**Product: six-axis robot arm for spray painting, with a rotary bell atomiser**

**Who needs it and why**
- Paint shops for car bodies and large plastic parts. Manual spraying there is uneven, wastes paint and exposes people to solvent.

**Performance**
- Reach 2,800 mm from the base axis to the wrist centre.
- Carries 15 kg at the tool face, atomiser included, 300 mm ahead of it and 50 mm off its axis. Another 15 kg of paint equipment rides on the forearm.
- Travel 320°, 280° and 330° on the main axes; 1,080° on each wrist axis.
- Speed 160°/s on the main axes; 375, 430 and 545°/s on the wrist axes, each run alone.
- Returns to a taught point within 0.2 mm at the tool face.
- Mass under 600 kg without the control cabinet.

**Paint supply**
- The atomiser needs paint, solvent, dump, turbine air, shaping air, bearing air, brake air, a speed signal by air, three pilot lines and an earth.
- No line may brush against the painted body.

**Environment and safety**
- Zone 1 solvent vapour (IEC 60079), overspray, frequent wiping with solvent.
- Robot safety to ISO 10218-1: arm and tool stay up when power fails, and a runaway base axis is stopped mechanically.

**Must fit**
- Booth bed plate: four M20 threads on a 524 mm square.
- Existing tools: 100 mm register, six M5 on a 75 mm circle, one 4 mm pin on that circle, 15° from a screw.
- Our cabinet outside the booth: 400 V, 6 kW on average.

**Volume, cost and making**
- 400 a year. Works cost below €30,000 without the cabinet.
- We are a light-alloy foundry with a machine shop. Our largest milling machine, a light router, takes pieces up to about 1.2 m, and we can't grind gear teeth after hardening.

# The design

**What full stretch asks of the joints**

The worst case is the arm held out level. I split the reach evenly, 1,400 mm from J2 to J3 and 1,400 mm on to the wrist centre, so that the wrist can fold back close to the base.

My first mass estimate, still to be weighed, has 58 kg of inner arm at 0.8 m from J2, 76 kg of elbow and outer arm at 1.6 m, 12 kg of wrist at 2.85 m, the 15 kg tool load at 3.22 m and 15 kg of equipment at 1.46 m. That makes 9.81 × 272 = 2.7 kN m at J2. About J3 the same sum gives 0.6 kN m.

For J3 I consider a motor at the shoulder with a parallel link. It keeps weight low, but a link locks up near its dead centres and can't give 330°. So the J3 motor sits in the tail of the elbow housing, behind its joint. The inner arm stands to one side of the turret, and the outer arm swings past it in the plane of the base axis.

J2 gets a 27 N m servo motor, a 110:28 spur stage and a 35.61:1 cycloidal reducer: 27 × 139.9 × 0.8 = 3.0 kN m rated, against 2.7. At 160°/s the motor turns at 3,730 rpm of its 4,000. The peak of 7.8 kN m leaves 5.1 after gravity. With about 550 kg m² of arm and load and 150 of motor rotor, that reaches full speed in 0.4 s. J1 carries no gravity torque, but swings about the same inertia, so it gets the same drive. One set of gears and one reducer for both also helps the cost. J3 has 8 × 147 × 0.8 = 940 N m.

The reducers' own bearings carry the joints. The highest tilting load at rest is J1's, the same 2.7 kN m. Acceleration adds to it, so the bearings are to be confirmed with the supplier.

**Sparks and solvent**

Flameproof motors would need six thick, certified housings, most of them carried on the arm. Instead I purge one connected room with air and use ordinary servo motors. This settles the reducers: they must be hollow, so that cables and air go through the joints. Steel tubes keep the cables off the gears and leave 74 mm at J1 and J2 and 54 mm at J3.

Air is piped to the elbow and flows back to the pedestal. A 50 Pa pressure switch and a flow switch let the cabinet cut the power. The three wrist motors hang on a 14 mm bulkhead at the elbow's front, and the paint hoses enter beyond it, so a leaking hose can't wet the motor room.

The motor cables are loose fine-stranded cores in a braid, tied on both sides of each joint. They twist over free lengths of 765, 915 and 890 mm at J1, J2 and J3. The purged room's covers seal on FKM gaskets, which stand aromatic solvents; ketones and esters swell FKM, so shops that wipe with them get a set of gaskets faced with PTFE and wrist seals with PTFE lips, which aren't in the model yet and are to be tested.

**Thirteen hoses through a turning wrist**

Hoses outside the wrist would wrap round it and touch the body, so they go through the middle. A roll-bend-roll wrist would fold them at a single joint. I choose three rolls with 70° between neighbouring axes: the tool can point 140° off the arm, yet the hoses never bend more than 70° at once.

Thin hoses twist more easily, so none is thicker than 5 mm. Turbine air and shaping air take two each, which makes thirteen. They fill 213 mm² of a 53 mm way, about a tenth. They lie loose over 1,430 mm between two glands, so ±540° is 378° per metre. A PTFE liner and two bent PA12 liners keep them off the gears. The bent ones are sintered from powder, since no straight core leaves a curved bore.

The wrist motors could sit at the wrist, but with gearheads they weigh 11.8 kg. Moved 1.2 m out, that costs J3 another 139 N m. They stay at the elbow and drive through three 25 mm tubes round the hose way. Gearheads of 12:1 and ring gears of 72:18 give J4 2.4 × 48 × 0.9 = 104 N m; J5 has 100 and J6 40 after losses. The load asks for 15 × 9.81 × 0.44 = 65, 15 × 9.81 × 0.376 = 55 and 15 × 9.81 × 0.05 = 7.4 N m.

J5 and J6 pass on through bevel gears. As we can't grind hardened teeth, each is cut 0.06 mm thin, which leaves 0.12 mm of play in a mesh. But quench and fits may close a mesh by 0.16 mm and bind it, so the spur teeth must be paired by measuring, as cutting them thinner would add play. Shims set the bevels. Buying ground gears would cut the play, but the cost aim speaks against it.

**An arm longer than our machines**

The mass limit and 400 a year point to sand-cast A356 for pedestal, waist, turret, arms, elbow and knuckles. Patterns are affordable at that number, and cores give hollow sections. The inner arm is 1,757 mm long, which our mills can't take. Subcontracted boring would add cost to every arm, so I cast two halves, mill them and butt-weld them 635 mm from J2. Both reducer faces are ground after welding, in one clamping. Which grinder spans their 1,640 mm has to be settled. Dowels place the reducers. At J2's peak the seam sees about 7,800 N m / 740 cm³ = 10 MPa, about a tenth of what welded casting alloy yields at. As the load reverses, the seam's fatigue life has to be worked out and tested.

The outer arm is 904 mm long with a 7 mm wall and is milled lying down. A dowel and a diamond pin place the wrist on it. Turned 6061 makes the wrist's mount and plates, where bearing seats must be true. Gears are case-hardened 16MnCr5. Lids and cover plates are laser-cut aluminium.

**Stopping a runaway**

At the pedestal's rear a steel block carries a crush cup on each side, and a lug on the waist meets it half a degree past J1's travel. The arm holds 0.5 × 550 × 2.79² = 2.1 kJ, and I allow 2.7 kJ with the motor's rotor. A cup folding at about 85 kN over 33 mm takes 2.8 kJ and is then replaced. The folding force needs a crush test.

**The atomiser**

The air turbine with its 70 mm bell is bought. It sits on a cast head at the end of an acetal sleeve. Wiping can charge the sleeve's 1,000 cm² until it sparks, so it is of a static-dissipative grade, in contact with the earthed head. Shaping air leaves by 40 holes of 1 mm: 5 l/s through 31 mm² is 160 m/s.

**Assembly and service**

The turret goes onto the pedestal, then the J1 and J2 motors, the inner arm, the elbow, the bulkhead and the outer arm. The wrist is built on the bench and slides in with its three shafts. Their couplings are clamped through plugged holes in the arm. The J2 motor lies 45° forward of straight down, so the J1 motor lifts out past it. Dome, elbow cover and round lids give access to motors, the arm's reducer screws and cables. Witness holes across each joint restore a lost zero.

**Against the brief**

- Reach: met, 2,800 mm.
- Payload: rated torque suffices at every axis on estimated masses; the wrist's teeth and bearings are to be tested. J2 has only a tenth in hand. The forearm equipment has four M8 threads on the elbow.
- Travel: J1 met, with its stops 321° apart; J2 and J3 missed. J3's drive turns 330°, but folded fully back the wrist housing comes within 268 mm of J2's axis (1,400 sin 15° − 94), and the turret's pads for the mastering fixture reach out to 276 mm, so the software must stop it sooner there. J2's drive turns 280°, but at its ends the elbow axis lies 112 mm below the foot (960 − 1,400 cos 40°), so it needs a raised bed or a software limit. To ask the buyer: is the shorter travel of J2 and J3 enough, or can the bed be raised and shall we draw in the turret's top and pads? Each wrist axis turns 1,080°, but the hoses allow only ±540° for the sum of all three, so the software must limit that sum, and the buyer must say if this is enough. Hose life is to be tested.
- Speed: the motors turn fast enough for each axis alone. Lifting at full stretch and full speed asks J2's 5 kW motor for 2.7 × 2.79 / 0.8 = 9.4 kW, which is to be tested. Its overload curve must allow that for as long as a lift lasts, or J2 needs a stronger motor. J3's motor has the least in hand, at 3,920 of 4,000 rpm; J6's runs at 4,360 of 5,000. Turning J4 and J5 also turns J6's motor, so all three can't run at full speed together.
- Repeatability: missed where the load on J4 or J5 reverses. J5's two meshes then let it move 0.24 mm at 54 mm radius, which is 0.34 mm at the tool face. With the wrist straight, 110 mm from J4 to J6 and 82 mm on to the tool face, J4's mesh adds 0.12 × 192 × sin 70° / 54 = 0.40 mm, as J5 turns with it. To ask the buyer: will 0.74 mm do for painting, or shall we buy J4's and J5's gears ground and paired to a fifth of the play, at a higher price? That would leave 0.15 mm, which is to be tested. Where gravity keeps the flanks together, and at J1, which has no such help, it is to be tested. J1's spur gears alone add 0.2 × 2,920 / (110 × 35.61) = 0.15 mm, too much on top of the wrist's 0.15, so they must be ground and paired likewise, which leaves 0.18 mm in all.
- Mass: met on estimate, 524 kg of 600 with the atomiser.
- Paint supply: met from the forearm to the atomiser, where all lines run inside. The booth's hoses up to the forearm lie outside, so their clearance from the body is to be tested.
- Zone 1: to be tested and certified. Overspray meets lip seals at the wrist's joints; their wear by dried paint is to be tested.
- Power failure: brakes on J2 to J5 hold: J2's gives 45 × 139.9 = 6.3 kN m against 2.7, J3's 12 × 147 = 1.8 against 0.6, and J4's and J5's 2.5 × 48 = 120 N m against at most 75, as J4's also bears part of J5's load. Missed at J6, which has none and leaves its 7.4 N m to friction. J6's motor must get a holding brake too. One of 32 mm, like J4's, would end 4 mm from the J3 gear case, but the motor has to be drawn back 28 mm before it can be lifted out, so its room there has to be worked out. It must also share J5's brake output, as the power socket has no pole free.
- Base stop: to be tested for a motor without power, and missed for one that still pushes. At its peak that one adds 7,800 × 0.033 / 0.277 = 0.9 kJ, and the sum of 3.6 kJ is more than the cup takes in its 33 mm. The cup must fold at about 130 kN instead, nearly a fifth over 3.6 / 0.033, since the masses are estimates and a runaway can pass 160°/s. That bends the block's post with 130 kN × 20 mm / 4.28 cm³ = 607 MPa, too much for C45, so the block is of quenched and tempered 42CrMo4, which yields at about 650. But the same force bends the neck of the waist's lug with 130 kN × 29 mm / 14.7 cm³ = 256 MPa, and cast A356 breaks at about 230. So the stronger cup has to wait for a stronger lug, perhaps of steel. That lug and its seat on the waist have to be worked out, and the block's post, screws and dowel checked for 130 kN.
- Bed plate and tool face: met. The foot takes M20 screws 2 × 262 = 524 mm apart; the flange has the 100 mm register, six M5 on 2 × 37.5 = 75 mm and the 4 mm pin 15° from one.
- Supply: 400 V met; the 6 kW average is to be measured.
- Cost: not costed, which must be done before release. The shared J1 and J2 drive, unground teeth, ordinary motors and the welded arm serve it.

The J6 bevels are the part I watch most: 100 N m of peak torque at their mean radius of 35.5 mm puts 2.8 kN on a face only 6 mm wide. Their root and flank stresses have to be worked out.

The model below doesn't have the J6 brake, the stronger cup, the stronger lug and wrist teeth that can't bind yet, and I won't release it without them. Travel and gears wait for the buyer's answers.

design.py (build123d, millimetres) builds the pieces and their assembly, and ends with product, the parts list, where each made piece names the folder of its shop programs. Its other words: bodies: what moves as one, the first standing still; joins: how the copies of a body hold; joints: a tree, each at 0 in the pose drawn; loops: pins that close a linkage; couples: gears, screws, belts and cables; order: each copy with the way it comes from, and how far; show: about six seconds of the product at work; stands: false if it is held, hung or bolted down; mounted: what a wall, door or bench holds; yearly: how many are made in a year; spec: the ratings, loads, sizes and flows of such a product; drives: what moves each axis; tools: tool points with their payload; harnesses: wires and cables with their ends, holds and runs, cut to length. Part 1 of 5:

FILE: design.py
"""Six-axis purged painting robot: 2800 reach, 15 kg, hollow three-roll wrist, rotary bell applicator."""
import math
from bisect import bisect
from functools import cache
from itertools import accumulate
from typing import NamedTuple

from build123d import *


# ---------------------------------------------------------------- axes
SHOULDER_Z = 960
INNER = 1400  # J2 to J3
OUTER = 1400  # J3 to where J5 crosses J4
BEND = 70  # J4 to J5, and J5 to J6
KNUCKLE = 110  # along J5, from J4 to J6
FLANGE = 82  # along J6, from J5 to the tool face
POSE = {"J1": 20, "J2": -9, "J3": 48, "J4": -55, "J5": -5, "J6": 100}
TRAVEL = {"J1": 320, "J2": 280, "J3": 330, "J4": 1080, "J5": 1080, "J6": 1080}  # even about each axis's middle

# ---------------------------------------------------------------- fits and standards
SLIP, GRIP = 0.02, 0.01  # on the radius: off a spigot, onto a bearing seat
PILOT, WRIST_SLIP = 0.015, 0.06  # on the radius: onto the H7 bores that take the reducers, off the wrist's spigots that place no gear
PRESS = 0.04  # on the radius: the shrink fits that carry the wrist's torque
NIP = 0.2  # each seat of a clamped bearing ring is so much shorter than the ring, which may be 0.12 under size: screws and nuts bear on the ring alone
SHIM = 0.5  # behind a bevel gear; picked in steps of 0.05 to set the mesh
DRAFT = 1
GASKET, SEATED = 2, 1.7  # free and squeezed: 60 Shore A, fitted greased, 6 N m on each M6
PITCH = {3: 0.5, 4: 0.7, 5: 0.8, 6: 1, 8: 1.25, 10: 1.5, 12: 1.75, 16: 2, 20: 2.5}
CLEAR = {3: 3.4, 4: 4.5, 5: 5.5, 6: 6.6, 8: 9, 10: 11, 12: 13.5, 16: 17.5, 20: 24}
HEAD = {3: (5.5, 2.5), 4: (7, 3), 5: (8.5, 4), 6: (10, 5), 8: (13, 6), 10: (16, 8), 12: (18, 10), 16: (24, 14), 20: (30, 17)}  # ISO 4762: across, key
WASHER = {6: (6.4, 12, 1.6), 12: (13, 24, 2.5), 16: (17, 30, 3), 20: (21, 37, 3)}  # ISO 7089
KEY_ROOM = 0.3  # over a key, in the hub's keyway
LOCKNUT_T = 5
FLUSH_PLUG = (10, 8)  # DIN 906, pitch 1: across, long


class Holes(NamedTuple):
    """Like holes that go into a face. kind: drill, tap, ream, or flat for a spot face or counterbore. lead: a chamfer at the mouth."""
    on: Plane
    at: list
    d: float
    depth: float
    kind: str = "drill"
    fine: float = 0
    lead: float = 0

    @property
    def pitch(self):
        return self.fine or PITCH[self.d]


class Key(NamedTuple):
    """A DIN 6885 A parallel key on the +x side of a shaft of radius r: sunk is its keyseat's depth, z its middle."""
    width: float
    height: float
    length: float
    sunk: float
    r: float
    z: float

    @property
    def seat(self):
        return Pos(self.r - self.sunk, 0, self.z)

    @property
    def proud(self):
        return self.height - self.sunk


class DiamondPin(NamedTuple):
    """The second pin of a pair. Its round shank is u6, over size by grip, and is pressed into an H7 hole with the head's two lands across the line to the dowel.
    The head is under size by play, so the holes' distance may be off by d x play / (2 x land) either way."""
    d: float
    length: float
    shank: float
    land: float
    play: float
    grip: float


class Motor(NamedTuple):
    square: float
    flange: float
    spigot: float
    circle: float
    screw: int
    stator: float
    brake: float
    encoder: float
    cap: float
    shaft: float
    reach: float
    key: tuple  # DIN 6885: width, and height over the shaft
    end_screw: int


class Drive(NamedTuple):
    """A hollow cycloidal reducer with its spur stage. z runs from the carrier's face toward the motor, which lies toward +x."""
    carrier_r: float
    case_r: float
    flange_r: float
    flange: tuple
    length: float
    case_screws: tuple  # radius, count, size
    carrier_screws: tuple
    dowel: float
    tube_r: float
    sleeve_r: float
    module: float
    teeth: tuple
    gear: tuple
    deck: float
    wall: float
    seal: tuple
    ratio: float
    motor: Motor

    @property
    def offset(self):
        return self.module * sum(self.teeth) / 2


def polar(r, angle):
    return r * math.cos(math.radians(angle)), r * math.sin(math.radians(angle))


def circle_of(r, count, start=None, about=(0, 0)):
    """Evenly spaced places, which straddle the x axis unless a start angle is given."""
    first = 180 / count if start is None else start
    return [tuple(c + p for c, p in zip(about, polar(r, first + 360 * k / count))) for k in range(count)]


def four(x, y, about=(0, 0)):
    return [(about[0] + i * x, about[1] + j * y) for i, j in ((1, 1), (-1, 1), (-1, -1), (1, -1))]


def across_x(half):
    return [*half, *((x, -y, *r) for x, y, *r in half[::-1] if y)]


def across_y(half):
    return [*half, *((-x, y, *r) for x, y, *r in half[::-1] if x)]


def top(z):
    return Plane.XY.offset(z)


def under(z):
    return Plane((0, 0, z), (1, 0, 0), (0, 0, -1))


def radial(r, angle, z):
    return Plane((*polar(r, angle), z), (0, 0, 1), (*polar(1, angle), 0))


def witness(face):
    """One of the two holes that stand in line across a joint at its zero. They tell the motor's turn when it is mastered; its encoder tells the rest."""
    return Holes(face, [(0, 0)], 3, 2)


def plug_hole(face, wall):
    return Holes(face, [(0, 0)], FLUSH_PLUG[0], wall + 3, "tap", 1)


# ---------------------------------------------------------------- drives
BIG_MOTOR = Motor(174, 18, 114.3, 200, 12, stator=185, brake=45, encoder=42, cap=90, shaft=32, reach=36, key=(10, 3), end_screw=8)
MID_MOTOR = Motor(130, 12, 110, 145, 8, stator=120, brake=35, encoder=35, cap=84, shaft=22, reach=25, key=(6, 2.5), end_screw=6)
WRIST_MOTOR = Motor(80, 8, 70, 90, 5, stator=84, brake=32, encoder=24, cap=72, shaft=16, reach=28, key=(5, 2), end_screw=0)
FLAT_MOTOR = WRIST_MOTOR._replace(stator=54, brake=0, encoder=22)  # J6: short enough to be drawn back and lifted out beside the J3 gear case
MAIN = Drive(150, 170, 195, flange=(38, 68), length=100, case_screws=(183, 16, 12), carrier_screws=(105, 12, 16), dowel=12, tube_r=40, sleeve_r=62,
             module=2, teeth=(110, 28), gear=(106, 131), deck=155, wall=20, seal=(80, 100, 10), ratio=35.61, motor=BIG_MOTOR)  # J1 and J2
SMALL = Drive(88, 100, 125, flange=(26, 48), length=72, case_screws=(114, 12, 10), carrier_screws=(66, 8, 12), dowel=10, tube_r=30, sleeve_r=50,
              module=1.5, teeth=(112, 28), gear=(77, 94), deck=112, wall=15, seal=(60, 75, 8), ratio=36.75, motor=MID_MOTOR)  # J3
GREASE_PORTS = {"J1": [(-42, 85), (-42, -85)], "J2": [(0, -110), (-100, 0)], "J3": [(-65, 35), (-65, -35)]}  # into each gear case: nipple, and a plug that vents it at the first filling
HUB = 28  # what a carrier's screws pass through
GEARHEAD, GEARHEAD_RATIO, GEARHEAD_PILOT, GEARHEAD_CIRCLE = 82, 12, 40, 52
STUB, STUB_KEY = 14, (5, 2)  # shaft ends in the couplings
MAIN_PIN, ELBOW_PIN = (DiamondPin(drive.dowel, 30, shank=15.5, land=drive.dowel / 5, play=0.1, grip=grip) for drive, grip in ((MAIN, 0.04), (SMALL, 0.035)))  # each takes up 0.25


def carrier_holes(drive, face, spot=2):
    """For the carrier's screws and dowels, in the face that it stands on, and for the screws' washers."""
    r, count, size = drive.carrier_screws
    behind = Plane(face.origin - face.z_dir * (HUB + spot), face.x_dir, -face.z_dir)
    return [Holes(face, circle_of(r, count), CLEAR[size], HUB + 3), Holes(face, circle_of(r, 2, 0), drive.dowel, 16, "ream", lead=1),
            Holes(behind, circle_of(r, count), WASHER[size][1] + 2, spot, "flat")]


def housing_holes(drive, frame):
    """For the screws of the reducer's case and of the motor."""
    r, count, size = drive.case_screws
    return [Holes(Plane(frame * under(drive.flange[1]).location), circle_of(r, count), size, 2 * size, "tap"),
            Holes(Plane(frame * top(drive.deck).location), circle_of(drive.motor.circle / 2, 4, about=(drive.offset, 0)), drive.motor.screw, drive.wall + 4, "tap")]


def grease_outlet(drive):
    """Through the carrier, between two of its screws: new grease must pass the spur gears and the cycloid stage to push the old out here."""
    r, count, _ = drive.carrier_screws
    return polar(r, 180 - 360 / count)


def drain_hole(drive, face, wall):
    """Leads that outlet through the hub to a plug, behind the service window or an arm lid. A drain hose takes the plug's place while the grease is changed."""
    return plug_hole(Plane(face.location * Pos(*grease_outlet(drive)) * under(-wall).location), wall)


def grease_holes(axis, drive, frame):
    return Holes(Plane(frame * top(drive.deck).location), GREASE_PORTS[axis], 10, drive.wall + 4, "tap", 1)


# ---------------------------------------------------------------- pedestal
FOOT, FOOT_GAP, FOOT_H, ANCHORS = 305, 140, 34, four(262, 262)
ANCHOR_SEAT, ANCHOR_L = FOOT_H + 1, 60
PEDESTAL_UNDER, PEDESTAL_SKIRT, PEDESTAL_H, PEDESTAL_WALL = 28, 110, 342, 14  # the walls stand upright as high as the skirt, and lean in above it
PEDESTAL_LOW = across_x([(297, 165, 30), (184, 297, 30), (-165, 297, 30), (-278, 142, 30)])
PEDESTAL_HIGH = across_x([(254, 115, 90), (155, 252, 90), (-182, 252, 40), (-256, 137, 30)])
REAR_BOX = 150  # half its width
J1_Z, WELL_R = 290, 206  # the J1 carrier's seat
FLOOR_Z, FLOOR_HOLE_R, FLOOR_R = 24, 145, 176
FLOOR_SCREWS = circle_of(163, 8)
SERVICE = Plane((-FOOT, 0, 184), (0, -1, 0), (-1, 0, 0))
SERVICE_PLATE, SERVICE_WINDOW, SERVICE_T = (264, 264), (216, 216), 8
SERVICE_SCREWS = [*four(120, 120), (120, 0), (-120, 0), (-20, 120), (0, -120)]
STOP_X, STOP_BLOCK = -277, (38, 140, 76)
STOP_FOOT, STOP_POST = 37, 26  # the block is a T: its foot's height and its post's thickness
STOP_SCREWS, STOP_SINK, STOP_DOWEL, STOP_BOSS = [(0, 45), (0, -45)], 18, (20, 60), 48
# Across, wall and floor of the steel cup on each side of the post. It folds at about 85 kN over 33, which takes the 2.7 kJ of an overrun at full load and speed, and is then renewed
CRUSH_CUP, BUFFER_T = (38, 3, 4), 4
CUP_L, CUP_Z = (STOP_BLOCK[1] - STOP_POST) / 2 - BUFFER_T, STOP_BLOCK[2] - CRUSH_CUP[0] / 2
CUP_SEATS = [radial(STOP_POST / 2, angle, CUP_Z) for angle in (-90, 90)]
J1_MARK = -72  # where J1's witness holes stand
VENT = Plane((135, -256, 320), (1, 0, 0), (0, -1, 0))  # airs the well round the J1 reducer
FOOT_EARTH = (-285, 195)  # for the booth's bonding lead
DRAIN_HOLE = drain_hole(MAIN, top(J1_Z), HUB + 2)
STOP_DOWEL_HOLE = Holes(top(PEDESTAL_H), [(STOP_X, 0)], STOP_DOWEL[0], 36, "ream", lead=1)
PEDESTAL_HOLES = [*carrier_holes(MAIN, top(J1_Z)), Holes(top(FOOT_H), ANCHORS, 42, 2, "flat"), Holes(under(0), ANCHORS, CLEAR[20], FOOT_H),
                  Holes(under(FLOOR_Z), FLOOR_SCREWS, 6, 12, "tap"), Holes(SERVICE, SERVICE_SCREWS, 6, 12, "tap"),
                  Holes(top(PEDESTAL_H), [(STOP_X + x, y) for x, y in STOP_SCREWS], 16, 35, "tap"), STOP_DOWEL_HOLE,
                  DRAIN_HOLE, witness(Plane((*polar(270, J1_MARK), 315), z_dir=(0, -1, 0))), Holes(VENT, [(0, 0)], 11.5, 18), Holes(VENT, [(0, 0)], 10.5, 104),
                  Holes(top(FOOT_H), [FOOT_EARTH], 22, 2, "flat"), Holes(top(FOOT_H - 2), [FOOT_EARTH], 6, 12, "tap")]

# ---------------------------------------------------------------- waist and turret
WAIST_R = 250
LUG_R, LUG_NECK, LUG_ROOT, LUG_RIB, LUG_Z = 306, 263, 70, 26, PEDESTAL_H + STOP_FOOT + 4  # its tip and neck, its root's and its rib's width, its underside
LUG_FLANK = 179.5 - TRAVEL["J1"] / 2  # each flank lies flat on a buffer half a degree past J1's travel
TURRET_Z, TURRET_FLOOR, TURRET_WALL = J1_Z + MAIN.deck, 22, 11
TURRET_BACK, TURRET_PARTING, TURRET_FRONT, TURRET_CORNER = 120, 40, -300, 95
TURRET_SIDE = across_y([(278, TURRET_Z - 60, 20), (258, SHOULDER_Z + 266, 258)])
TURRET_SCREWS = across_y([polar(217, a) for a in range(-44, 25, 17)])
TURRET_DOWELS = [(186, 0), (-186, 0)]  # a dowel and a diamond pin
TURRET_HATCH = across_y([(74, -229, 8), (91, -212, 8), (91, -80, 20), (125, -40, 20), (125, 62, 20)])
J2_Y = 130  # the J2 carrier's face
J1_DRIVE = Pos(0, 0, J1_Z) * Rot(0, 0, -90)
J2_MOTOR_SWING = 45  # forward from straight below J2, so that the J1 motor lifts out past it
J2_DRIVE = Plane((0, J2_Y, SHOULDER_Z), (0, 0, -1), (0, -1, 0)).location * Rot(0, 0, J2_MOTOR_SWING)
LEAN = 22
DOME = Plane((0, TURRET_FRONT, 540), (1, 0, 0), (0, *polar(1, 180 - LEAN)))
DOME_RIM = across_y([(224, 6, 75), (267, 175, 420), (253, 727, 248)])
DOME_CROWN = [(0, 16), (150, 128), (300, 194), (470, 204), (612, 140), (736, 12)]  # up the rim, and height over it
DOME_SCREWS = across_y([(86, 18), (231, 84), (253, 235), (250, 370), (245, 510), (188, 634), (68, 707)])
RIM, RIM_T, COVER_WALL = 24, 7, 6
RIM_SPOT, RIM_SEAT, RIM_THREAD = 13, 5.5, 14.5  # at a cover's screws: the spot face across, the rim left under it, and the depth of their threads
SIDE_PADS = [Plane((side * 277, -25, z), (0, side, 0), (side, 0, 0)) for side, z in ((-1, 680), (1, 600))]  # for the hose shelf, and for transport
SHELF_SCREWS = [(95, 0), (-95, 0)]
# Small pads on the turret's crown and rear, for J2's mastering fixture; screws blank their threads. Radius and angle about J2, length and width, screws
MASTER_PADS = [(Plane((x, TURRET_PARTING, SHOULDER_Z + z), (0, 1, 0), (x, 0, z)).location * Rot(0, 1.5 * DRAFT, 0), size, screws)
               for (x, z), size, screws in ((polar(276, 45), (28, 56), [(14, 15), (14, -15)]), (polar(273, 180), (60, 26), [(48, 0)]))]
PLUG_FACE, TEST_PORT, DRAIN = Plane.XZ.offset(-TURRET_FRONT - 1), (-57, 494), (115, 494)  # both open into the purged room
TIE_SCREWS, POST_SCREWS = across_x([(-16, 9)]), across_x([(-26, 10)])  # in the feet of the harness saddles and posts
WAIST_TIE = Plane((-84, 5, TURRET_Z), (1, 0, 0), (0, 0, 1))
TURRET_TIE = Plane(J2_DRIVE * Rot(0, 0, -J2_MOTOR_SWING) * Pos(-54, 0, MAIN.deck))
WAIST_HOLES = [*housing_holes(MAIN, J1_DRIVE), Holes(top(TURRET_Z), TURRET_SCREWS, CLEAR[12], 34), Holes(top(TURRET_Z), TURRET_DOWELS, 12, 16, "ream"),
               Holes(under(TURRET_Z - 32), [(x, -y) for x, y in TURRET_SCREWS], 21, 2, "flat"), Holes(WAIST_TIE, POST_SCREWS, 5, 11, "tap"), grease_holes("J1", MAIN, J1_DRIVE)]
WAIST_WITNESS = witness(radial(WAIST_R + 2, J1_MARK, 368))
TURRET_DATUM = Holes(under(TURRET_Z), TURRET_DOWELS, 12, TURRET_FLOOR + 1, "ream")
TURRET_HOLES = [*housing_holes(MAIN, J2_DRIVE), witness(Plane((-232, TURRET_BACK, SHOULDER_Z), z_dir=(0, 1, 0))), Holes(under(TURRET_Z), [(x, -y) for x, y in TURRET_SCREWS], 12, TURRET_FLOOR + 4, "tap"),
                TURRET_DATUM, Holes(DOME, DOME_SCREWS, 6, RIM_THREAD, "tap"),
                *(Holes(Plane(pad), screws, 8, 12, "tap") for pad, _, screws in MASTER_PADS),
                *(Holes(pad, SHELF_SCREWS, 16, 26, "tap") for pad in SIDE_PADS), Holes(TURRET_TIE, POST_SCREWS, 5, 11, "tap"), grease_holes("J2", MAIN, J2_DRIVE),
                *(holes for spot, d, face in ((TEST_PORT, 16, 30), (DRAIN, 24, 50))
                  for holes in (Holes(PLUG_FACE.offset(1), [spot], face, 1, "flat"), Holes(PLUG_FACE, [spot], d, 16, "tap", 1.5)))]

# ---------------------------------------------------------------- inner arm: x from J2 to J3, z along the axes, away from the turret
J3_Y, ARM_BACK, ARM_PARTING, ARM_WALL = 170, 304, 232, 11
SHOULDER_R, ELBOW_R = 228, 132
ARM_ROWS = [(x, -half, half, near, far, 7, ARM_PARTING) for x, half, near, far in (
    (-SHOULDER_R, SHOULDER_R, 136, 298), (70, 218, 136, 298), (160, 188, 138, 298), (260, 172, 141, 298), (400, 165, 145, 298),
    (900, 147, 162, 296), (INNER - 60, ELBOW_R + 1, 176, 294), (INNER + ELBOW_R, ELBOW_R, 176, 294))]
ARM_ENDS = dict(start=(SHOULDER_R, "z"), end=(ELBOW_R, "z"), draft=3)
HAND_HOLES = (470, 800)  # over the harness ties, which leave long free runs to J2 and J3
LIDS = {"shoulder": (124, 8), "elbow": (80, 6), "hand": (50, 4)}  # the opening's radius, screws
LID_RIM, LID_T = 22, 6
ARM_OPENINGS = [(0, "shoulder"), (INNER, "elbow"), *((x, "hand") for x in HAND_HOLES)]
ARM_TIES = [Plane((x + 10, 0, z), (1, 0, 0), (0, 0, 1)) for x, z in zip(HAND_HOLES, (166, 178))]
ARM_EARTH = Plane(ARM_TIES[0].location * Pos(-38, 0))
ARM_BOSSES = [(Plane(seat.location * Pos(-22, 0)), 25) for seat in ARM_TIES]


def lid_screws(lid, x=0):
    return circle_of(LIDS[lid][0] + LID_RIM / 2, LIDS[lid][1], about=(x, 0))


ARM_HUBS = [(0, J2_Y, MAIN), (INNER, J3_Y, SMALL)]
ARM_SEAM, ARM_STOCK = sum(HAND_HOLES) / 2, 4  # where its halves meet, and what is milled off their faces and screw seats
ARM_FACES = [(Plane((x, 0, z), (1, 0, 0), (0, 0, -1)), drive) for x, z, drive in ARM_HUBS]
ARM_DRAINS = [drain_hole(drive, face, HUB + ARM_STOCK) for face, drive in ARM_FACES]
ARM_MARKS = [witness(Plane((x, -half, z), z_dir=(0, -1, 0))) for x, half, z in ((0, 220, 165), (INNER, 129, 196))]
ARM_HOLES = [[*carrier_holes(drive, face, ARM_STOCK), ARM_DRAINS[k], ARM_MARKS[k], *(Holes(top(ARM_BACK), lid_screws(lid, x), 6, 12, "tap") for x, lid in ARM_OPENINGS[k::2]),
              Holes(ARM_TIES[k], TIE_SCREWS, 5, 11, "tap"), *[Holes(ARM_EARTH, [(0, 0)], 6, 11, "tap")] * (k == 0)] for k, (face, drive) in enumerate(ARM_FACES)]  # in each half

# ---------------------------------------------------------------- elbow and outer arm: x from J3 to the wrist, y up, z toward the cover
J3_DRIVE = Pos(0, 0, -J3_Y) * Rot(0, 0, 180)
ELBOW_FRONT, ELBOW_BACK, ELBOW_PARTING, ELBOW_WALL, ELBOW_MOUTH = 302, -104, -70, 9, 91
ELBOW_SLOPE = 14
HOOD = Plane((ELBOW_FRONT, 0, 118), (polar(1, ELBOW_SLOPE)[0], 0, polar(1, ELBOW_SLOPE)[1]), (-polar(1, ELBOW_SLOPE)[1], 0, polar(1, ELBOW_SLOPE)[0]))
ELBOW_SIDE = across_x([(ELBOW_FRONT + 40, 106, 12), (196, 166, 120), (-240, 166, 162)])
HOOD_RIM = across_x([(-1, 117, 8), (-110, 162, 120), (-556, 163, 160)])
HOOD_TOP_Z, HOOD_TOP = 160, across_x([(205, 122, 34), (-166, 122, 119)])
HOOD_SCREWS = across_x([(-13, 80), (-105, 146), (-250, 150), (-400, 151), (-515, 90)])
BULKHEAD_T, ROOT_T = 14, 16
ROOT_X = ELBOW_FRONT + BULKHEAD_T
BULKHEAD = across_y([(120, ELBOW_BACK, 22), (120, 118, 6)])
ROOT_FLANGE = across_y([(118, -106, 22), (120, 0, 0), (118, 112, 8)])
ROOT_SCREWS, ROOT_DOWELS = [*four(105, 84), *four(105, 52)], [(106, 20), (-106, 20)]
ROOT_PIN = DiamondPin(8, 14, shank=6, land=1.6, play=0.04, grip=0.035)  # opposite the dowel, one in each face of the bulkhead; it takes up 0.1
ROOT_DOWEL_ANGLE = math.degrees(math.atan2(*ROOT_DOWELS[0][::-1]))
ROOT_SEAT, ROOT_SEAT_Y, ROOT_SEAT_SPAN = 12, 95.5, (44, 122)  # a cut behind each of the flange's corners, under the screws' heads: width, floor, and its ends
ROOT_SEATS = [Plane((ROOT_X + ROOT_T + ROOT_SEAT / 2, side * ROOT_SEAT_Y, 0), (1, 0, 0), (0, side, 0)) for side in (-1, 1)]
OUTER_WALL, MOUNT_BACK = 7, 180  # the wrist's joint face lies this far behind J5
TIP_X = OUTER - MOUNT_BACK
OUTER_ROWS = [(x, -r, r, -r, r, n, 0) for x, r, n in ((ROOT_X + 4, 102, 2.05), (700, 98, 2.05), (TIP_X - 130, 94, 2.1), (TIP_X - 4, 95, 2.9))]
TIP_R, TIP_FLAT, TIP_T, TIP_BORE = 111, 98, 20, 85
MOUNT_ANGLES = [corner + side for corner in range(45, 360, 90) for side in (-8, 8)]
TIP_DOWEL_ANGLE, WRIST_PIN = 67, DiamondPin(5, 26, shank=13, land=1, play=0.04, grip=0.03)  # opposite the dowel; it takes up 0.1
MOUNT_SCREWS, TIP_DOWELS = [polar(100, angle) for angle in MOUNT_ANGLES], circle_of(100, 2, TIP_DOWEL_ANGLE)
HAND_PORT = Plane((1128, -101, 0), (1, 0, 0), (0, -1, 0))
HOSE_PORT = Plane((402, 0, -108), (1, 0, 0), (0, 0, -1))  # next to the root, so that the hoses have the arm's whole length to twist in
PORT_PLATE, PORT_WINDOW, PORT_SCREWS = (124, 76), (88, 44), four(53, 29)
# What the atomiser is fed with: kind of hose, and how thick. None is over 5, so that all bear the wrist's twist: turbine and shaping air take two each
SERVICES = {**dict.fromkeys(("paint", "solvent", "dump"), ("PTFE hose 5x3", 5)),
            **dict.fromkeys(("turbine air A", "turbine air B", "shaping air A", "shaping air B"), ("PU hose 5x3.5", 5)),
            **dict.fromkeys(("bearing air", "brake air", "speed pulses", "paint pilot", "solvent pilot", "dump pilot"), ("PU hose 4x2.5", 4))}
UNION_PITCH, UNION_ROW = 18, 15  # their unions stand on the hose plate in that order, in three rows
HOSES = [(UNION_PITCH * k, 0) for k in (1, 0, -1)]
AIRS, PILOTS = ([(UNION_PITCH * k, UNION_ROW * side) for side in (1, -1) for k in places] for places in ((2, 1), (0, -1, -2)))
OUTER_EARTH = Plane((HOSE_PORT.origin.X, 0, 82), (1, 0, 0), (0, 0, -1))  # for the atomiser's bonding wire, reached through the hose port
ELBOW_PADS = [Plane((60, side * 174, ELBOW_PARTING), (1, 0, 0), (0, side, 0)) for side in (-1, 1)]  # for process equipment
PAD_SCREWS = [(100, 0), (-100, 0)]
ELBOW_TIE = Plane(J3_DRIVE * Rot(0, 0, -90) * Pos(-42, 0, SMALL.deck))
DIFFUSER_AT = (112, -40)  # the purge air comes out here, and sweeps back through the arm to the pedestal


def facing_front(x):
    return Plane((x, 0, 0), (0, 1, 0), (1, 0, 0))


def facing_back(x):
    return Plane((x, 0, 0), (0, -1, 0), (-1, 0, 0))


ELBOW_HOLES = [*housing_holes(SMALL, J3_DRIVE), Holes(HOOD, HOOD_SCREWS, 6, RIM_THREAD, "tap"), Holes(facing_front(ELBOW_FRONT), ROOT_SCREWS, 10, 22, "tap"),
               Holes(facing_front(ELBOW_FRONT), ROOT_DOWELS, 8, 10, "ream"), Holes(ELBOW_TIE, [*POST_SCREWS, DIFFUSER_AT], 5, 10, "tap"), grease_holes("J3", SMALL, J3_DRIVE),
               *(Holes(pad, PAD_SCREWS, 8, 10, "tap") for pad in ELBOW_PADS), witness(radial(SMALL.flange_r + 15, 180, 20 - J3_Y))]
PORT_HOLES = [Holes(port, PORT_SCREWS, 5, 11, "tap") for port in (HOSE_PORT, HAND_PORT)]
OUTER_HOLES = [Holes(facing_back(ROOT_X), ROOT_SCREWS, CLEAR[10], ROOT_T + 4), Holes(facing_back(ROOT_X), ROOT_DOWELS, 8, 9, "ream"),
               Holes(facing_front(TIP_X), MOUNT_SCREWS, 6, 14, "tap"), Holes(facing_front(TIP_X), TIP_DOWELS, 5, 13, "ream"), Holes(OUTER_EARTH, [(0, 0)], 6, 11, "tap")]

# ---------------------------------------------------------------- wrist: on each axis, z runs away from the crossing
PASSAGE = 30  # radius of the hose way through gears and flange; the liners leave 53 across
LEG = Rot(0, 180 - BEND, 0) * Rot(0, 0, 180)  # from one leg of a knuckle to the other; the inside of the bend is +x in both
FIRST_R, SECOND_R, MOUNT_R = 67, 55, 94
J4_BEARING, J5_BEARING, J6_BEARING = (130, 146, 8), (100, 116, 8), (80, 96, 8)
TUBE_BEARING, CORE_BEARING, BEVEL_BEARING, PINION_BEARING, NEEDLE_CUP = (80, 95, 7), (65, 85, 10), (65, 85, 10), (15, 28, 7), (10, 14, 10)
# A thin ball bearing is pressed on one ring only: next to a bevel gear on the inner one, at a tube's rear end on the outer one. The other ring slides in.
TUBE_SEAT, CORE_SEAT, PINION_SEAT = (across - 2 * GRIP for _, across, _ in (TUBE_BEARING, CORE_BEARING, PINION_BEARING))
TUBE_SLIDE, BEVEL_SLIDE = (across + 2 * GRIP for _, across, _ in (TUBE_BEARING, BEVEL_BEARING))
NEEDLE_SEAT, NEEDLE_RACE = NEEDLE_CUP[1] - 0.03, NEEDLE_CUP[0] - 0.004  # R6 in light metal, and h5
J4_SEAL, J5_SEAL, J6_SEAL, CORE_SEAL = (135, 145, 6), (106, 114, 5), (85, 93, 5), (65, 75, 6)
WEAR_SLEEVE, J4_LAND, J5_LAND = (0.5, 8), 49, 42  # under the lips of the J4 and J5 seals: thick and wide, and where each begins
CAP_Z, J4_Z, J5_Z, J6_Z = 50, 65, 44, 46  # the cap's face, and where the main bearings begin
WEB, PLATE_Z = (84, 94), 166
TUBE_BEARINGS, CORE_Z, BEVEL_Z = (56, 106), 134, 33  # where the ball bearings begin
TUBE_END, CORE_END = CORE_Z - 0.5, MOUNT_BACK - 6
RING_MODULE, RING_TEETH, PINION_TEETH = 1.5, 72, 18
SHAFT_R = RING_MODULE * (RING_TEETH + PINION_TEETH) / 2
RINGS = {"J4": (96, 113), "J5": (115, 128), "J6": (146, 154)}  # where the teeth lie
SHAFTS = {"J4": 45, "J5": 135, "J6": 225}
RING_HUBS = {"J5": 48, "J6": 40}
RING_KEYS = {"J5": Key(3, 3, 16, 1.8, TUBE_BEARING[0] / 2, 123), "J6": Key(2, 2, 14, 1.2, CORE_BEARING[0] / 2, 153)}  # as deep as the tubes' walls allow
BEVEL_MODULE, BEVEL_CONE, OUTER_BEVEL, INNER_BEVEL = 2, (180 - BEND) / 2, (54, 12), (38, 6)  # stub teeth: count, face
BACKLASH, DRIVE_BACKLASH = 0.06, 0.1  # off each tooth as it is cut, in the wrist and ahead of the reducers: quench and fits may close a wrist mesh by 0.16
CLAWS, CLAW_DEPTH = 4, 3
J5_THREAD, J6_THREAD = (120, 52, 62), (100, 54, 65)  # ring nuts, pitch 1: diameter, from, to
CAP_SCREWS, NECK_SCREWS, FLANGE_SCREWS = circle_of(79, 8), circle_of(60.5, 12), circle_of(36, 6)
NECK_PINS, FLANGE_DOWELS, GEAR_DOWEL = circle_of(60.5, 4, 0), circle_of(36, 2, 0), (4, 12)
HUB_R, HUB_FLOOR = 48, 34  # the J5 bevel's seat in the second knuckle
BEVEL_SCREWS, SET_SCREW, CONE_TIP = [radial(SECOND_R, a, HUB_FLOOR + 4) for a in range(36, 360, 72)], (6, 10), 1.5
CONE_SEAT, CONE_DRAW = 6, 0.3  # the screws' countersinks in the hub: across, and how far each lies toward the bearing, so that the point bears on its far flank
GUIDE_PIN, GUIDE_Z, GUIDE_SLOT = (3, 6), 53.5, (3.05, 2)  # in the knuckle's mouth, and the width and depth of its slot in the hub
BEND_LINER, LINER_BEND_R, LINER_GROOVE, LINER_CORD = (26.5, 40), 40, (33.5, 36), 2  # its bore's radius, and where its legs end
HOSE_TUBE, HOSE_TUBE_END, HOSE_SPIGOT, CAP_RIM = (100, 2), 855, 15, 3  # keeps the hoses off the shafts: across and wall, its rear end, the spigots in its ends, its cap's rim
HOSE_SPIGOT_R = HOSE_TUBE[0] / 2 - HOSE_TUBE[1] - 0.15
HOSE_TUBE_SCREWS = [[radial(HOSE_TUBE[0] / 2, a, z) for a in range(0, 360, 90)] for z in (MOUNT_BACK + HOSE_SPIGOT / 2, HOSE_TUBE_END - HOSE_SPIGOT / 2)]
GLAND_THREAD, GLAND_FLATS, GLAND_WALL, BUNDLE = 40, 46, 5, 20.2
LINER_SCREWS, LINER_FACE, LINER_T = circle_of(41, 4), MOUNT_BACK + HOSE_SPIGOT, 6
TOOL_PIN_ANGLE, TOOL_PIN = 15, DiamondPin(4, 16, shank=8.5, land=0.8, play=0.04, grip=0.03)  # the spigot centres the tool, the pin only clocks it
TOOL_SCREWS, TOOL_DOWEL = circle_of(37.5, 6, 0), [polar(37.5, TOOL_PIN_ANGLE)]  # six M5 and a 4 dowel, 11.5 deep
SHAFT_TUBE, COUPLING = (25, 1.5), (40, 10)  # across and wall; body and spigot
SHAFT_STUB, JAW = (24, 36), (48, 66, 26)  # across and long; the jaw coupling also has the depth of its bores
GEARHEAD_NECK, CLAMP_OFF, CLAMP_IN = 15, 16.5, 6  # the clamp screws lie so far off the coupling's axis, and in from its ends
JAW_Z = OUTER - ELBOW_FRONT - GEARHEAD_NECK - JAW[1]
SHAFT_ENDS = (MOUNT_BACK + 7, JAW_Z + JAW[2] - 2)
PINION_KEY, JAW_KEY = Key(5, 5, 28, 3, STUB / 2, SHAFT_ENDS[0] + 17), Key(8, 7, 20, 4, SHAFT_STUB[0] / 2, 21)
KEY_ANGLES = {axis: angle - math.degrees(math.asin(CLAMP_OFF / SHAFT_R)) for axis, angle in SHAFTS.items()}
KEY_HOLES = [plug_hole(Plane(facing_back(OUTER).location * radial(103, angle, JAW_Z + CLAMP_IN).location), 9) for angle in KEY_ANGLES.values()]  # in the outer arm, over the clamp screws

# ---------------------------------------------------------------- applicator: z from the tool face
GUN_R, GUN_BEND_Z, GUN_BEND, GUN_NECK, SHROUD = 66, 325, 60, 86, 80
SLEEVE, SLEEVE_BORE, ADAPTOR_T = (4, 255), 58, 30
SLEEVE_ROWS = 6
HEAD_FOOT, GLAND_SCREWS = SLEEVE[1] - 24, circle_of(51.5, 3, 0)  # the end of the head's spigot, which carries the gland plate
SLEEVE_SCREWS = [radial(GUN_R, a, z) for z in (18, SLEEVE[1] - 12) for a in range(30, 360, 360 // SLEEVE_ROWS)]
NOZZLE = Pos(0, 0, GUN_BEND_Z) * Rot(0, GUN_BEND, 0) * Pos(0, 0, GUN_NECK)
TURBINE_SCREWS, TURBINE_BACK = circle_of(51, 4), -40
BELL_R, NOSE_R, NOSE_GROOVE, NOSE_CORD = 35, 35.5, (72.6, 75.4), 2  # the shroud passes over the cup, and seals on the turbine's nose
AIR_RING = Holes(top(SHROUD - 2), circle_of(BELL_R + 2.5, 40), 1, 7.5)  # shaping air: 300 Nl/min leave at 160 m/s just outside the cup's edge

# ---------------------------------------------------------------- frames of the links, as the robot stands
BASE = Pos(0, 0, ANCHOR_L - ANCHOR_SEAT)  # the face of the booth's bed plate, which the anchor screws go into
TURRET = BASE * Rot(0, 0, POSE["J1"])
SHOULDER = TURRET * Pos(0, 0, SHOULDER_Z) * Rot(0, POSE["J2"], 0)
ARM = SHOULDER * Plane((0, 0, 0), (0, 0, 1), (0, 1, 0)).location
ELBOW = SHOULDER * Pos(0, 0, INNER) * Rot(0, POSE["J3"], 0) * Rot(90, 0, 0)
MOUNT = ELBOW * facing_back(OUTER).location
FIRST = MOUNT * Rot(0, 0, POSE["J4"])
J5_HUB = FIRST * LEG * Rot(0, 0, POSE["J5"])
SECOND = J5_HUB * Pos(0, 0, KNUCKLE) * Rot(0, 180, 0)
SPINDLE = SECOND * LEG * Rot(0, 0, POSE["J6"])
TOOL = SPINDLE * Pos(0, 0, FLANGE)
PLATE = BASE * SERVICE.offset(SEATED).location
CASES = {"J1": TURRET * J1_DRIVE, "J2": TURRET * J2_DRIVE, "J3": ELBOW * J3_DRIVE}
CARRIERS = {"J1": BASE * Pos(0, 0, J1_Z), "J2": ARM * under(J2_Y).location, "J3": ARM * Pos(INNER, 0) * under(J3_Y).location}
DRIVES = {"J1": MAIN, "J2": MAIN, "J3": SMALL}
MOTORS = {axis: CASES[axis] * Pos(drive.offset, 0, drive.deck) * Rot(0, 0, 180 * (axis == "J2")) for axis, drive in DRIVES.items()}
ROTORS = {axis: MOTORS[axis] * Rot(0, 0, 180 / drive.teeth[1]) for axis, drive in DRIVES.items()}
FLIP = Rot(180, 0, 0)

# Each wrist gear stands so that its teeth lie in its mate's gaps.
IDLER_OUT = -POSE["J6"] + 180 / INNER_BEVEL[0]
IDLER_IN = 180 - IDLER_OUT + 180 / CLAWS
RING_ANGLES = {"J4": POSE["J4"], "J5": POSE["J4"] - POSE["J5"] + 540 / OUTER_BEVEL[0], "J6": POSE["J4"] - POSE["J5"] - IDLER_IN - 180 / INNER_BEVEL[0]}
TUBES = {axis: MOUNT * Rot(0, 0, angle) for axis, angle in RING_ANGLES.items()}
LINES = {axis: MOUNT * Pos(*polar(SHAFT_R, angle)) for axis, angle in SHAFTS.items()}
PINIONS = {axis: LINES[axis] * Rot(0, 0, angle + 180 + (180 + (angle - RING_ANGLES[axis]) * RING_TEETH) / PINION_TEETH) for axis, angle in SHAFTS.items()}
GEARHEADS = {axis: LINES[axis] * Pos(0, 0, OUTER - ELBOW_FRONT) * Rot(0, 0, 180 * (axis == "J5")) for axis in SHAFTS}
JAWS = {axis: LINES[axis] * Pos(0, 0, JAW_Z) * Rot(0, 0, angle - 90) for axis, angle in KEY_ANGLES.items()}
STUBS = {axis: JAWS[axis] * Pos(0, 0, SHAFT_ENDS[1] - SHAFT_STUB[1] - JAW_Z) * Rot(0, 0, 180) for axis in SHAFTS}
MOTORS.update({axis: place * Pos(0, 0, GEARHEAD) for axis, place in GEARHEADS.items()})

# ---------------------------------------------------------------- service plate and brackets
BOARD, BOARD_AT, BOARD_GAP = (110, 70, 1.6), (-45, 42), 12
BOARD_SCREWS = four(BOARD[0] / 2 - 5, BOARD[1] / 2 - 5)
BATTERY_AT, TRANSIT_AT, EARTH_AT = (58, 88), (0, -72), (24, -22)
REGULATOR_AT, PRESSURE_AT, FLOW_AT, RELIEF_AT = (80, -22), (40, 32), (84, 32), (-84, -80)
SAFETY_AT = (88, -76)
BATTERY_SCREWS, POWER_SCREWS, POWER_WINDOW, POWER_BACK = [(42, 0), (-42, 0)], four(51.5, 16), (86, 36), 14  # size 16B housing
TRANSIT, TRANSIT_WINDOW, TRANSIT_SCREWS = (128, 70), (100, 54), four(58, 24)  # the controller's plugs pass the window, and the split frame then seals their cables
SOCKET_BRACKET, POWER_AT, SIGNAL_AT = (60, 90, 150), (32, 17), (32, -58)  # on the floor plate: reach, height and width, and the sockets on its top
SOCKET_FOOT, SOCKET_FOOT_SCREWS = BASE * Pos(0, -57, FLOOR_Z - SEATED) * Rot(0, 0, -90), across_x([(-16, 55)])
POWER_FACE, SIGNAL_THREAD = Pos(*POWER_AT, SOCKET_BRACKET[1]) * Rot(0, 0, 90), 25
BRACKET_T, BRACKET_W, BRACKET_FOOT = 3, 36, 28
POST_T, POST_W, POST_FOOT = 5, 40, 36
TALL_TIE, SHORT_TIE, SADDLE = 180, 120, (30, 36)
FLOOR_TIE = BASE * Pos(-100, 0, FLOOR_Z - SEATED) * Rot(0, 0, 180)
FLOOR_T, SHELF, SHELF_T = 8, (280, 58, 56), 6
BEND_RADIUS = 1.5  # inside, in thicknesses


# ================================================================ sketches and features that many pieces share
def profile(*corners):
    """Half section to revolve about z, from corners (radius, z) or (radius, z, chamfer)."""
    points = []
    for before, here, after in zip(corners[-1:] + corners[:-1], corners, corners[1:] + corners[:1]):
        spot = Vector(here[:2])
        points += [spot + (Vector(other[:2]) - spot).normalized() * here[2] for other in (before, after)] if len(here) > 2 else [spot]
    return Plane.XZ * Face(Wire.make_polygon(points))


def band(r0, r1, z0, z1):
    return profile((r0, z0), (r1, z0), (r1, z1), (r0, z1))


def contour(corners, inset=0.0, on=Plane.XY):
    """A polygon with rounded corners (x, y, radius), anticlockwise, drawn in by inset."""
    ends, edges = [], []
    for before, (x, y, radius), after in zip(corners[-1:] + corners[:-1], corners, corners[1:] + corners[:1]):
        come, go = (Vector(x, y) - Vector(before[:2])).normalized(), (Vector(after[:2]) - Vector(x, y)).normalized()
        half = math.atan2(come.cross(go).Z, come.dot(go)) / 2
        inward = Vector(0, 0, 1).cross(come + go).normalized()
        spot = Vector(x, y) + inward * (inset / math.cos(half))
        r = radius and max(radius - inset * math.copysign(1, half), 4)
        ends.append((spot - come * r * abs(math.tan(half)), spot + go * r * abs(math.tan(half))))
        edges.append(r and Edge.make_three_point_arc(ends[-1][0], spot + inward * math.copysign(r / math.cos(half) - r, half), ends[-1][1]))
    lines = [Edge.make_line(a[1], b[0]) for a, b in zip(ends, ends[1:] + ends[:1])]
    return on * Face(Wire([edge for pair in zip(edges, lines) for edge in pair if edge]))


def oblong(size, radius, about=(0, 0)):
    return [(x, y, radius) for x, y in four(size[0] / 2, size[1] / 2, about)]


def turned(section, at=Location()):
    return at * Solid.revolve(section, 360, Axis.Z)


def core_size(holes):
    """The drill that goes before a tap or a reamer."""
    if holes.kind == "tap":
        return round(holes.d - holes.pitch + 0.01, 1)
    return round(holes.d - (0.5 if holes.d > 13 else 0.2) * (holes.kind == "ream"), 1)


def run_on(holes):
    """How far that drill goes past the thread or the reamed seat."""
    return 2 * holes.pitch if holes.kind == "tap" else 0.5 * (holes.kind == "ream")


def drill(*tables):
    """Cuts holes into the piece being built."""
    for holes in tables:
        r, depth = holes.d / 2, holes.depth
        corners = [(0, 0), *[(r + holes.lead, 0)] * bool(holes.lead), (r, -holes.lead), (r, -depth)]
        if holes.kind in ("tap", "ream"):
            r, more = core_size(holes) / 2, run_on(holes)
            corners, depth = corners + [(r, -depth), (r, -depth - more)], depth + more
        cutter = turned(profile(*corners, (0, -depth - 0.6 * r * (holes.kind != "flat"))))
        add([holes.on * Pos(*spot) * cutter for spot in holes.at], mode=Mode.SUBTRACT)


def drive_seats(drive):
    """The bores of a drive's housing, each (x, radius, mouth, floor): reducer, seal, cable tube, motor spigot, pinion."""
    pinion_r = drive.module * (drive.teeth[1] / 2 + 1) + 1.5
    return [(0, drive.case_r + PILOT, drive.flange[1], drive.deck - drive.wall), (0, drive.seal[1] / 2, drive.deck, drive.deck - drive.seal[2]),
            (0, drive.tube_r + 3, drive.deck, drive.deck - drive.wall - 1), (drive.offset, drive.motor.spigot / 2, drive.deck, drive.deck - 5),
            (drive.offset, pinion_r, drive.deck, drive.gear[0] - 3)]


def bore_drive_seats(drive, frame):
    for x, r, mouth, floor in drive_seats(drive):
        lead = math.copysign(0.8, floor - mouth)
        add(turned(profile((0, mouth), (r + 0.8, mouth), (r, mouth + lead), (r, floor), (0, floor)), frame * Pos(x, 0)), mode=Mode.SUBTRACT)


# ================================================================ sculpted bodies
def section(x, y0, y1, z0, z1, n, mid, slope, side):
    """The outline across X at x: y0 to y1 wide at height mid, z0 to z1 high. n: 2 an ellipse, 3 full, 6 nearly square; (above, below) if they differ. Both halves lean in from mid by slope, the draft."""
    y, half, edges = (y0 + y1) / 2, (y1 - y0) / 2, []
    for high, power in zip((z1 - mid, z0 - mid), n if isinstance(n, tuple) else (n, n)):
        if abs(high) < 1e-6:
            edges.append(Edge.make_line((x, y1, mid), (x, y0, mid)))
            continue
        lean = min(slope * abs(high), 0.6 * half)
        turns = [k * math.pi / 400 for k in range(401)]
        rise = [abs(math.sin(t)) ** (2 / power) if 0 < k < 400 else 0 for k, t in enumerate(turns)]
        fine = [Vector(x, y + (half - lean * r) * math.copysign(abs(math.cos(t)) ** (2 / power), math.cos(t)), mid + high * r) for t, r in zip(turns, rise)]
        run = [0, *accumulate((b - a).length for a, b in zip(fine, fine[1:]))]
        spots = [(bisect(run, s := run[-1] * k / 12) - 1, s) for k in range(1, 12)]
        points = [fine[0], *(fine[i] + (fine[i + 1] - fine[i]) * ((s - run[i]) / (run[i + 1] - run[i])) for i, s in spots), fine[-1]]
        ways = [Vector(0, -lean, way * high).normalized() * (run[-1] / 12) for way in (1, -1)]
        edges.append(Edge.make_spline(points, ways, parameters=list(range(13)), scale=False))
    return Wire([edges[side < 0], Edge.make_line((x, y0, mid), (x, y1, mid))] if side else edges)


def rounded(s, depth, how):
    """Rows that close the end s over depth: a "dome", a barrel about "y" or "z" (which narrows at its tip, for draft), or "flat" with an edge of that radius."""
    x, y0, y1, z0, z1, n, mid = s
    y, out = (y0 + y1) / 2, []
    for f in (0.12, 0.2, 0.3, 0.4, 0.5, 0.6, 0.7, 0.8, 0.87, 0.93, 0.97, 0.99, 1):
        fy, fz = {"dome": (f, f), "y": (1, f), "z": (f, 1 - (1 - f) ** 4 * 1.3), "flat": (1, 1)}[how]
        edge = abs(depth) * (1 - f) * (how == "flat")
        out.append((x + depth * (1 - math.sqrt(1 - f * f)), y + (y0 - y) * fy + edge, y + (y1 - y) * fy - edge, mid + (z0 - mid) * fz + edge, mid + (z1 - mid) * fz - edge, n, mid))
    return out


def even(rows):
    """Rows at even steps, on curves that pass through the given ones and never overshoot them: a loft through uneven sections bulges."""
    flat = [(*r[:5], *(r[5] if isinstance(r[5], tuple) else (r[5], r[5])), r[6]) for r in rows]
    steps = [math.hypot(b[0] - a[0], max(abs(v - u) for u, v in zip(a[1:5], b[1:5]))) for a, b in zip(flat, flat[1:])]
    rates = [[(v - u) / h for u, v in zip(a, b)] for a, b, h in zip(flat, flat[1:], steps)]
    slopes = [rates[0], *([2 * p * q / (p + q) if p * q > 0 else 0 for p, q in zip(a, b)] for a, b in zip(rates, rates[1:])), rates[-1]]
    out, count = [], min(max(round(sum(steps) / 15), 20), 40)
    for i in range(count):
        s, k = i * sum(steps) / (count - 1), 0
        while k < len(steps) - 1 and s > steps[k]:
            s, k = s - steps[k], k + 1
        t, h = s / steps[k], steps[k]
        r = [(1 + 2 * t) * (1 - t) ** 2 * a + t * (1 - t) ** 2 * h * p + t * t * (3 - 2 * t) * b + t * t * (t - 1) * h * q for a, b, p, q in zip(flat[k], flat[k + 1], slopes[k], slopes[k + 1])]
        out.append((*r[:5], (r[5], r[6]), r[7]))
    return out


def laid(rows, wall, start, end, past):
    rows = [(*r[:5], r[5] if len(r) > 5 else 2.5, r[6] if len(r) > 6 else (r[3] + r[4]) / 2) for r in rows]
    if wall:
        slope = lambda k, i: (rows[min(k + 1, len(rows) - 1)][i] - rows[max(k - 1, 0)][i]) / (rows[min(k + 1, len(rows) - 1)][0] - rows[max(k - 1, 0)][0])
        rows = [(r[0], *(r[i] + wall * math.hypot(1, slope(k, i)) * (1 if i % 2 else -1) for i in range(1, 5)), *r[5:]) for k, r in enumerate(rows)]
    for way, how in ((1, start), (-1, end)):
        first, rest = (rows[0], rows[1:]) if way > 0 else (rows[-1], rows[-2::-1])
        first = (first[0] + way * (wall if how else -past * bool(wall)), *first[1:])
        rows = ((rounded(first, way * max(how[0] - wall, 1), how[1]) if how else [first]) + rest)[::way]
    return even(rows)


def body(rows, wall=0.0, start=None, end=None, side=0, past=1.0, draft=1.5, at=Plane.XY):
    """A smooth solid along X through rows (x, y0, y1, z0, z1, n, mid); n and mid may be left off; mid = z0 (a flat bottom) is for solid bodies with square or dome ends only.
    start, end: (depth, "dome", "y", "z" or "flat") closes that end inside the first or last x, round or with an edge radius, and the next row lies further in than depth; None cuts it square and leaves it open.
    With wall: the room inside, which runs past an open end. side: 1 or -1 gives only what lies above or below mid; a room then reaches 1 past it, so that a half shell is the one less the other. at: where X, Y and Z lie."""
    rows = [(*r[:6], r[6] - side * bool(wall)) for r in laid(rows, wall, start, end, past)]
    near = [(rows[max(k - 1, 0)], rows[min(k + 1, len(rows) - 1)]) for k in range(len(rows))]
    steep = [min(math.hypot(1, max(abs(b[1] - a[1]), abs(b[2] - a[2])) / (b[0] - a[0])), 4) for a, b in near]
    return Solid.make_loft([at * section(*r, math.tan(math.radians(draft)) * s, side) for r, s in zip(rows, steep)])


# ================================================================ castings
@cache
def pedestal_skin():
    with BuildPart() as skin:
        loft([contour(PEDESTAL_LOW, on=top(PEDESTAL_UNDER)), contour(PEDESTAL_LOW, 2, top(PEDESTAL_SKIRT)), contour(PEDESTAL_HIGH, on=top(PEDESTAL_H - 4))], ruled=True)
        fillet(skin.edges().group_by(Axis.Z)[-1], 10)
        rear = oblong((160, 2 * REAR_BOX), 14, (82 - FOOT, 0))
        loft([contour(rear, on=top(PEDESTAL_UNDER)), contour(rear, 6, top(PEDESTAL_H - 3))])
        foot = [(FOOT - 32, FOOT_GAP, 20), (FOOT, FOOT_GAP, 16), (FOOT, FOOT, 22), (FOOT_GAP, FOOT, 16), (FOOT_GAP, FOOT - 32, 20)]
        for corner in range(0, 360, 90):
            loft([Rot(0, 0, corner) * contour(foot, inset, top(z)) for inset, z in ((0.5, 0), (0, PEDESTAL_UNDER), (0.06, FOOT_H))], ruled=True)
        revolve(profile((0, FLOOR_Z), (FLOOR_R + 1, FLOOR_Z), (FLOOR_R + 4, PEDESTAL_UNDER + 1), (0, PEDESTAL_UNDER + 1)))
        half = SERVICE_PLATE[0] / 2
        extrude(contour(across_y([(half + 5, PEDESTAL_UNDER - SERVICE.origin.Z, 0), (half, half, 12)]), on=SERVICE), -20)
        extrude(contour(oblong(STOP_BLOCK, 4, (STOP_X, 0)), on=top(PEDESTAL_H)), -5)
    return skin.part

@cache
def pedestal_room():
    with BuildPart() as room:
        low, high = top(PEDESTAL_UNDER + 13), top(PEDESTAL_H - 19)
        loft([contour(PEDESTAL_LOW, PEDESTAL_WALL, low), contour(PEDESTAL_LOW, PEDESTAL_WALL + 2, top(PEDESTAL_SKIRT)), contour(PEDESTAL_HIGH, PEDESTAL_WALL - 3, high)], ruled=True)
        extrude(contour(oblong((120, 2 * REAR_BOX - 32), 14, (77 - FOOT, 0)), on=low), high.origin.Z - low.origin.Z)
        hub, web = J1_Z - HUB - 2, J1_Z - 5 - PEDESTAL_WALL
        revolve(profile((0, hub), (126, hub), (160, web), (WELL_R + 11, web, 14), (WELL_R + 13, PEDESTAL_H), (0, PEDESTAL_H)), mode=Mode.SUBTRACT)
        add(turned(band(0, 10, -104, 0), VENT.location), mode=Mode.SUBTRACT)
        extrude(contour(oblong(STOP_BLOCK, 14, (STOP_X, 0)), on=top(PEDESTAL_H)), -STOP_BOSS, mode=Mode.SUBTRACT)
        revolve(band(0, FLOOR_HOLE_R, -40, 60))
        revolve(band(0, MAIN.tube_r + 6, 200, PEDESTAL_H + 40))
        extrude(contour(oblong(SERVICE_WINDOW, 14), on=SERVICE.offset(30)), -70)
    return room.part


def pedestal_well():
    return turned(profile((0, J1_Z), (MAIN.carrier_r, J1_Z), (MAIN.carrier_r + 5, J1_Z - 5), (WELL_R - 2, J1_Z - 5, 8), (WELL_R, PEDESTAL_H + 5), (0, PEDESTAL_H + 5)))


def make_pedestal():
    # Too large for the mill: its faces are routed in light cuts
    with BuildPart() as pedestal:
        add(pedestal_skin())
        add([pedestal_well(), pedestal_room()], mode=Mode.SUBTRACT)
        drill(*PEDESTAL_HOLES)
    return pedestal.part


@cache
def waist_skin():
    low = J1_Z + MAIN.flange[1]
    with BuildPart() as skin:
        revolve(profile((0, low), (200, low), (203, TURRET_Z - 32, 3), (232, TURRET_Z - 32, 3), (236, low), (WAIST_R - 2, low), (WAIST_R, TURRET_Z), (0, TURRET_Z)))
        cos, sin = polar(1, LUG_FLANK)
        lug = across_x([*((x, (x * sin - STOP_BLOCK[1] / 2) / cos, 5) for x in (LUG_R, LUG_NECK)), (WAIST_R - 11, LUG_ROOT / 2, 5)])
        witness_pad, rib = oblong((14, 32), 6, (WAIST_R - 4, 0)), oblong((50, LUG_RIB), 6, (218, 0))
        for outline, angle, z in ((lug, 0, LUG_Z), (rib, 0, LUG_Z - 12), (witness_pad, J1_MARK, low)):
            loft([Rot(0, 0, angle) * contour(outline, inset, top(level)) for inset, level in ((1.8, z), (0, TURRET_Z))])
    return skin.part


def make_waist():
    with BuildPart() as waist:
        add(waist_skin())
        bore_drive_seats(MAIN, J1_DRIVE)
        drill(*WAIST_HOLES, WAIST_WITNESS)
    return waist.part


def drafted(parting, height):
    """Grows from the parting, to either side, with the mould's draft."""
    extrude(parting if height > 0 else -parting, abs(height), taper=DRAFT)
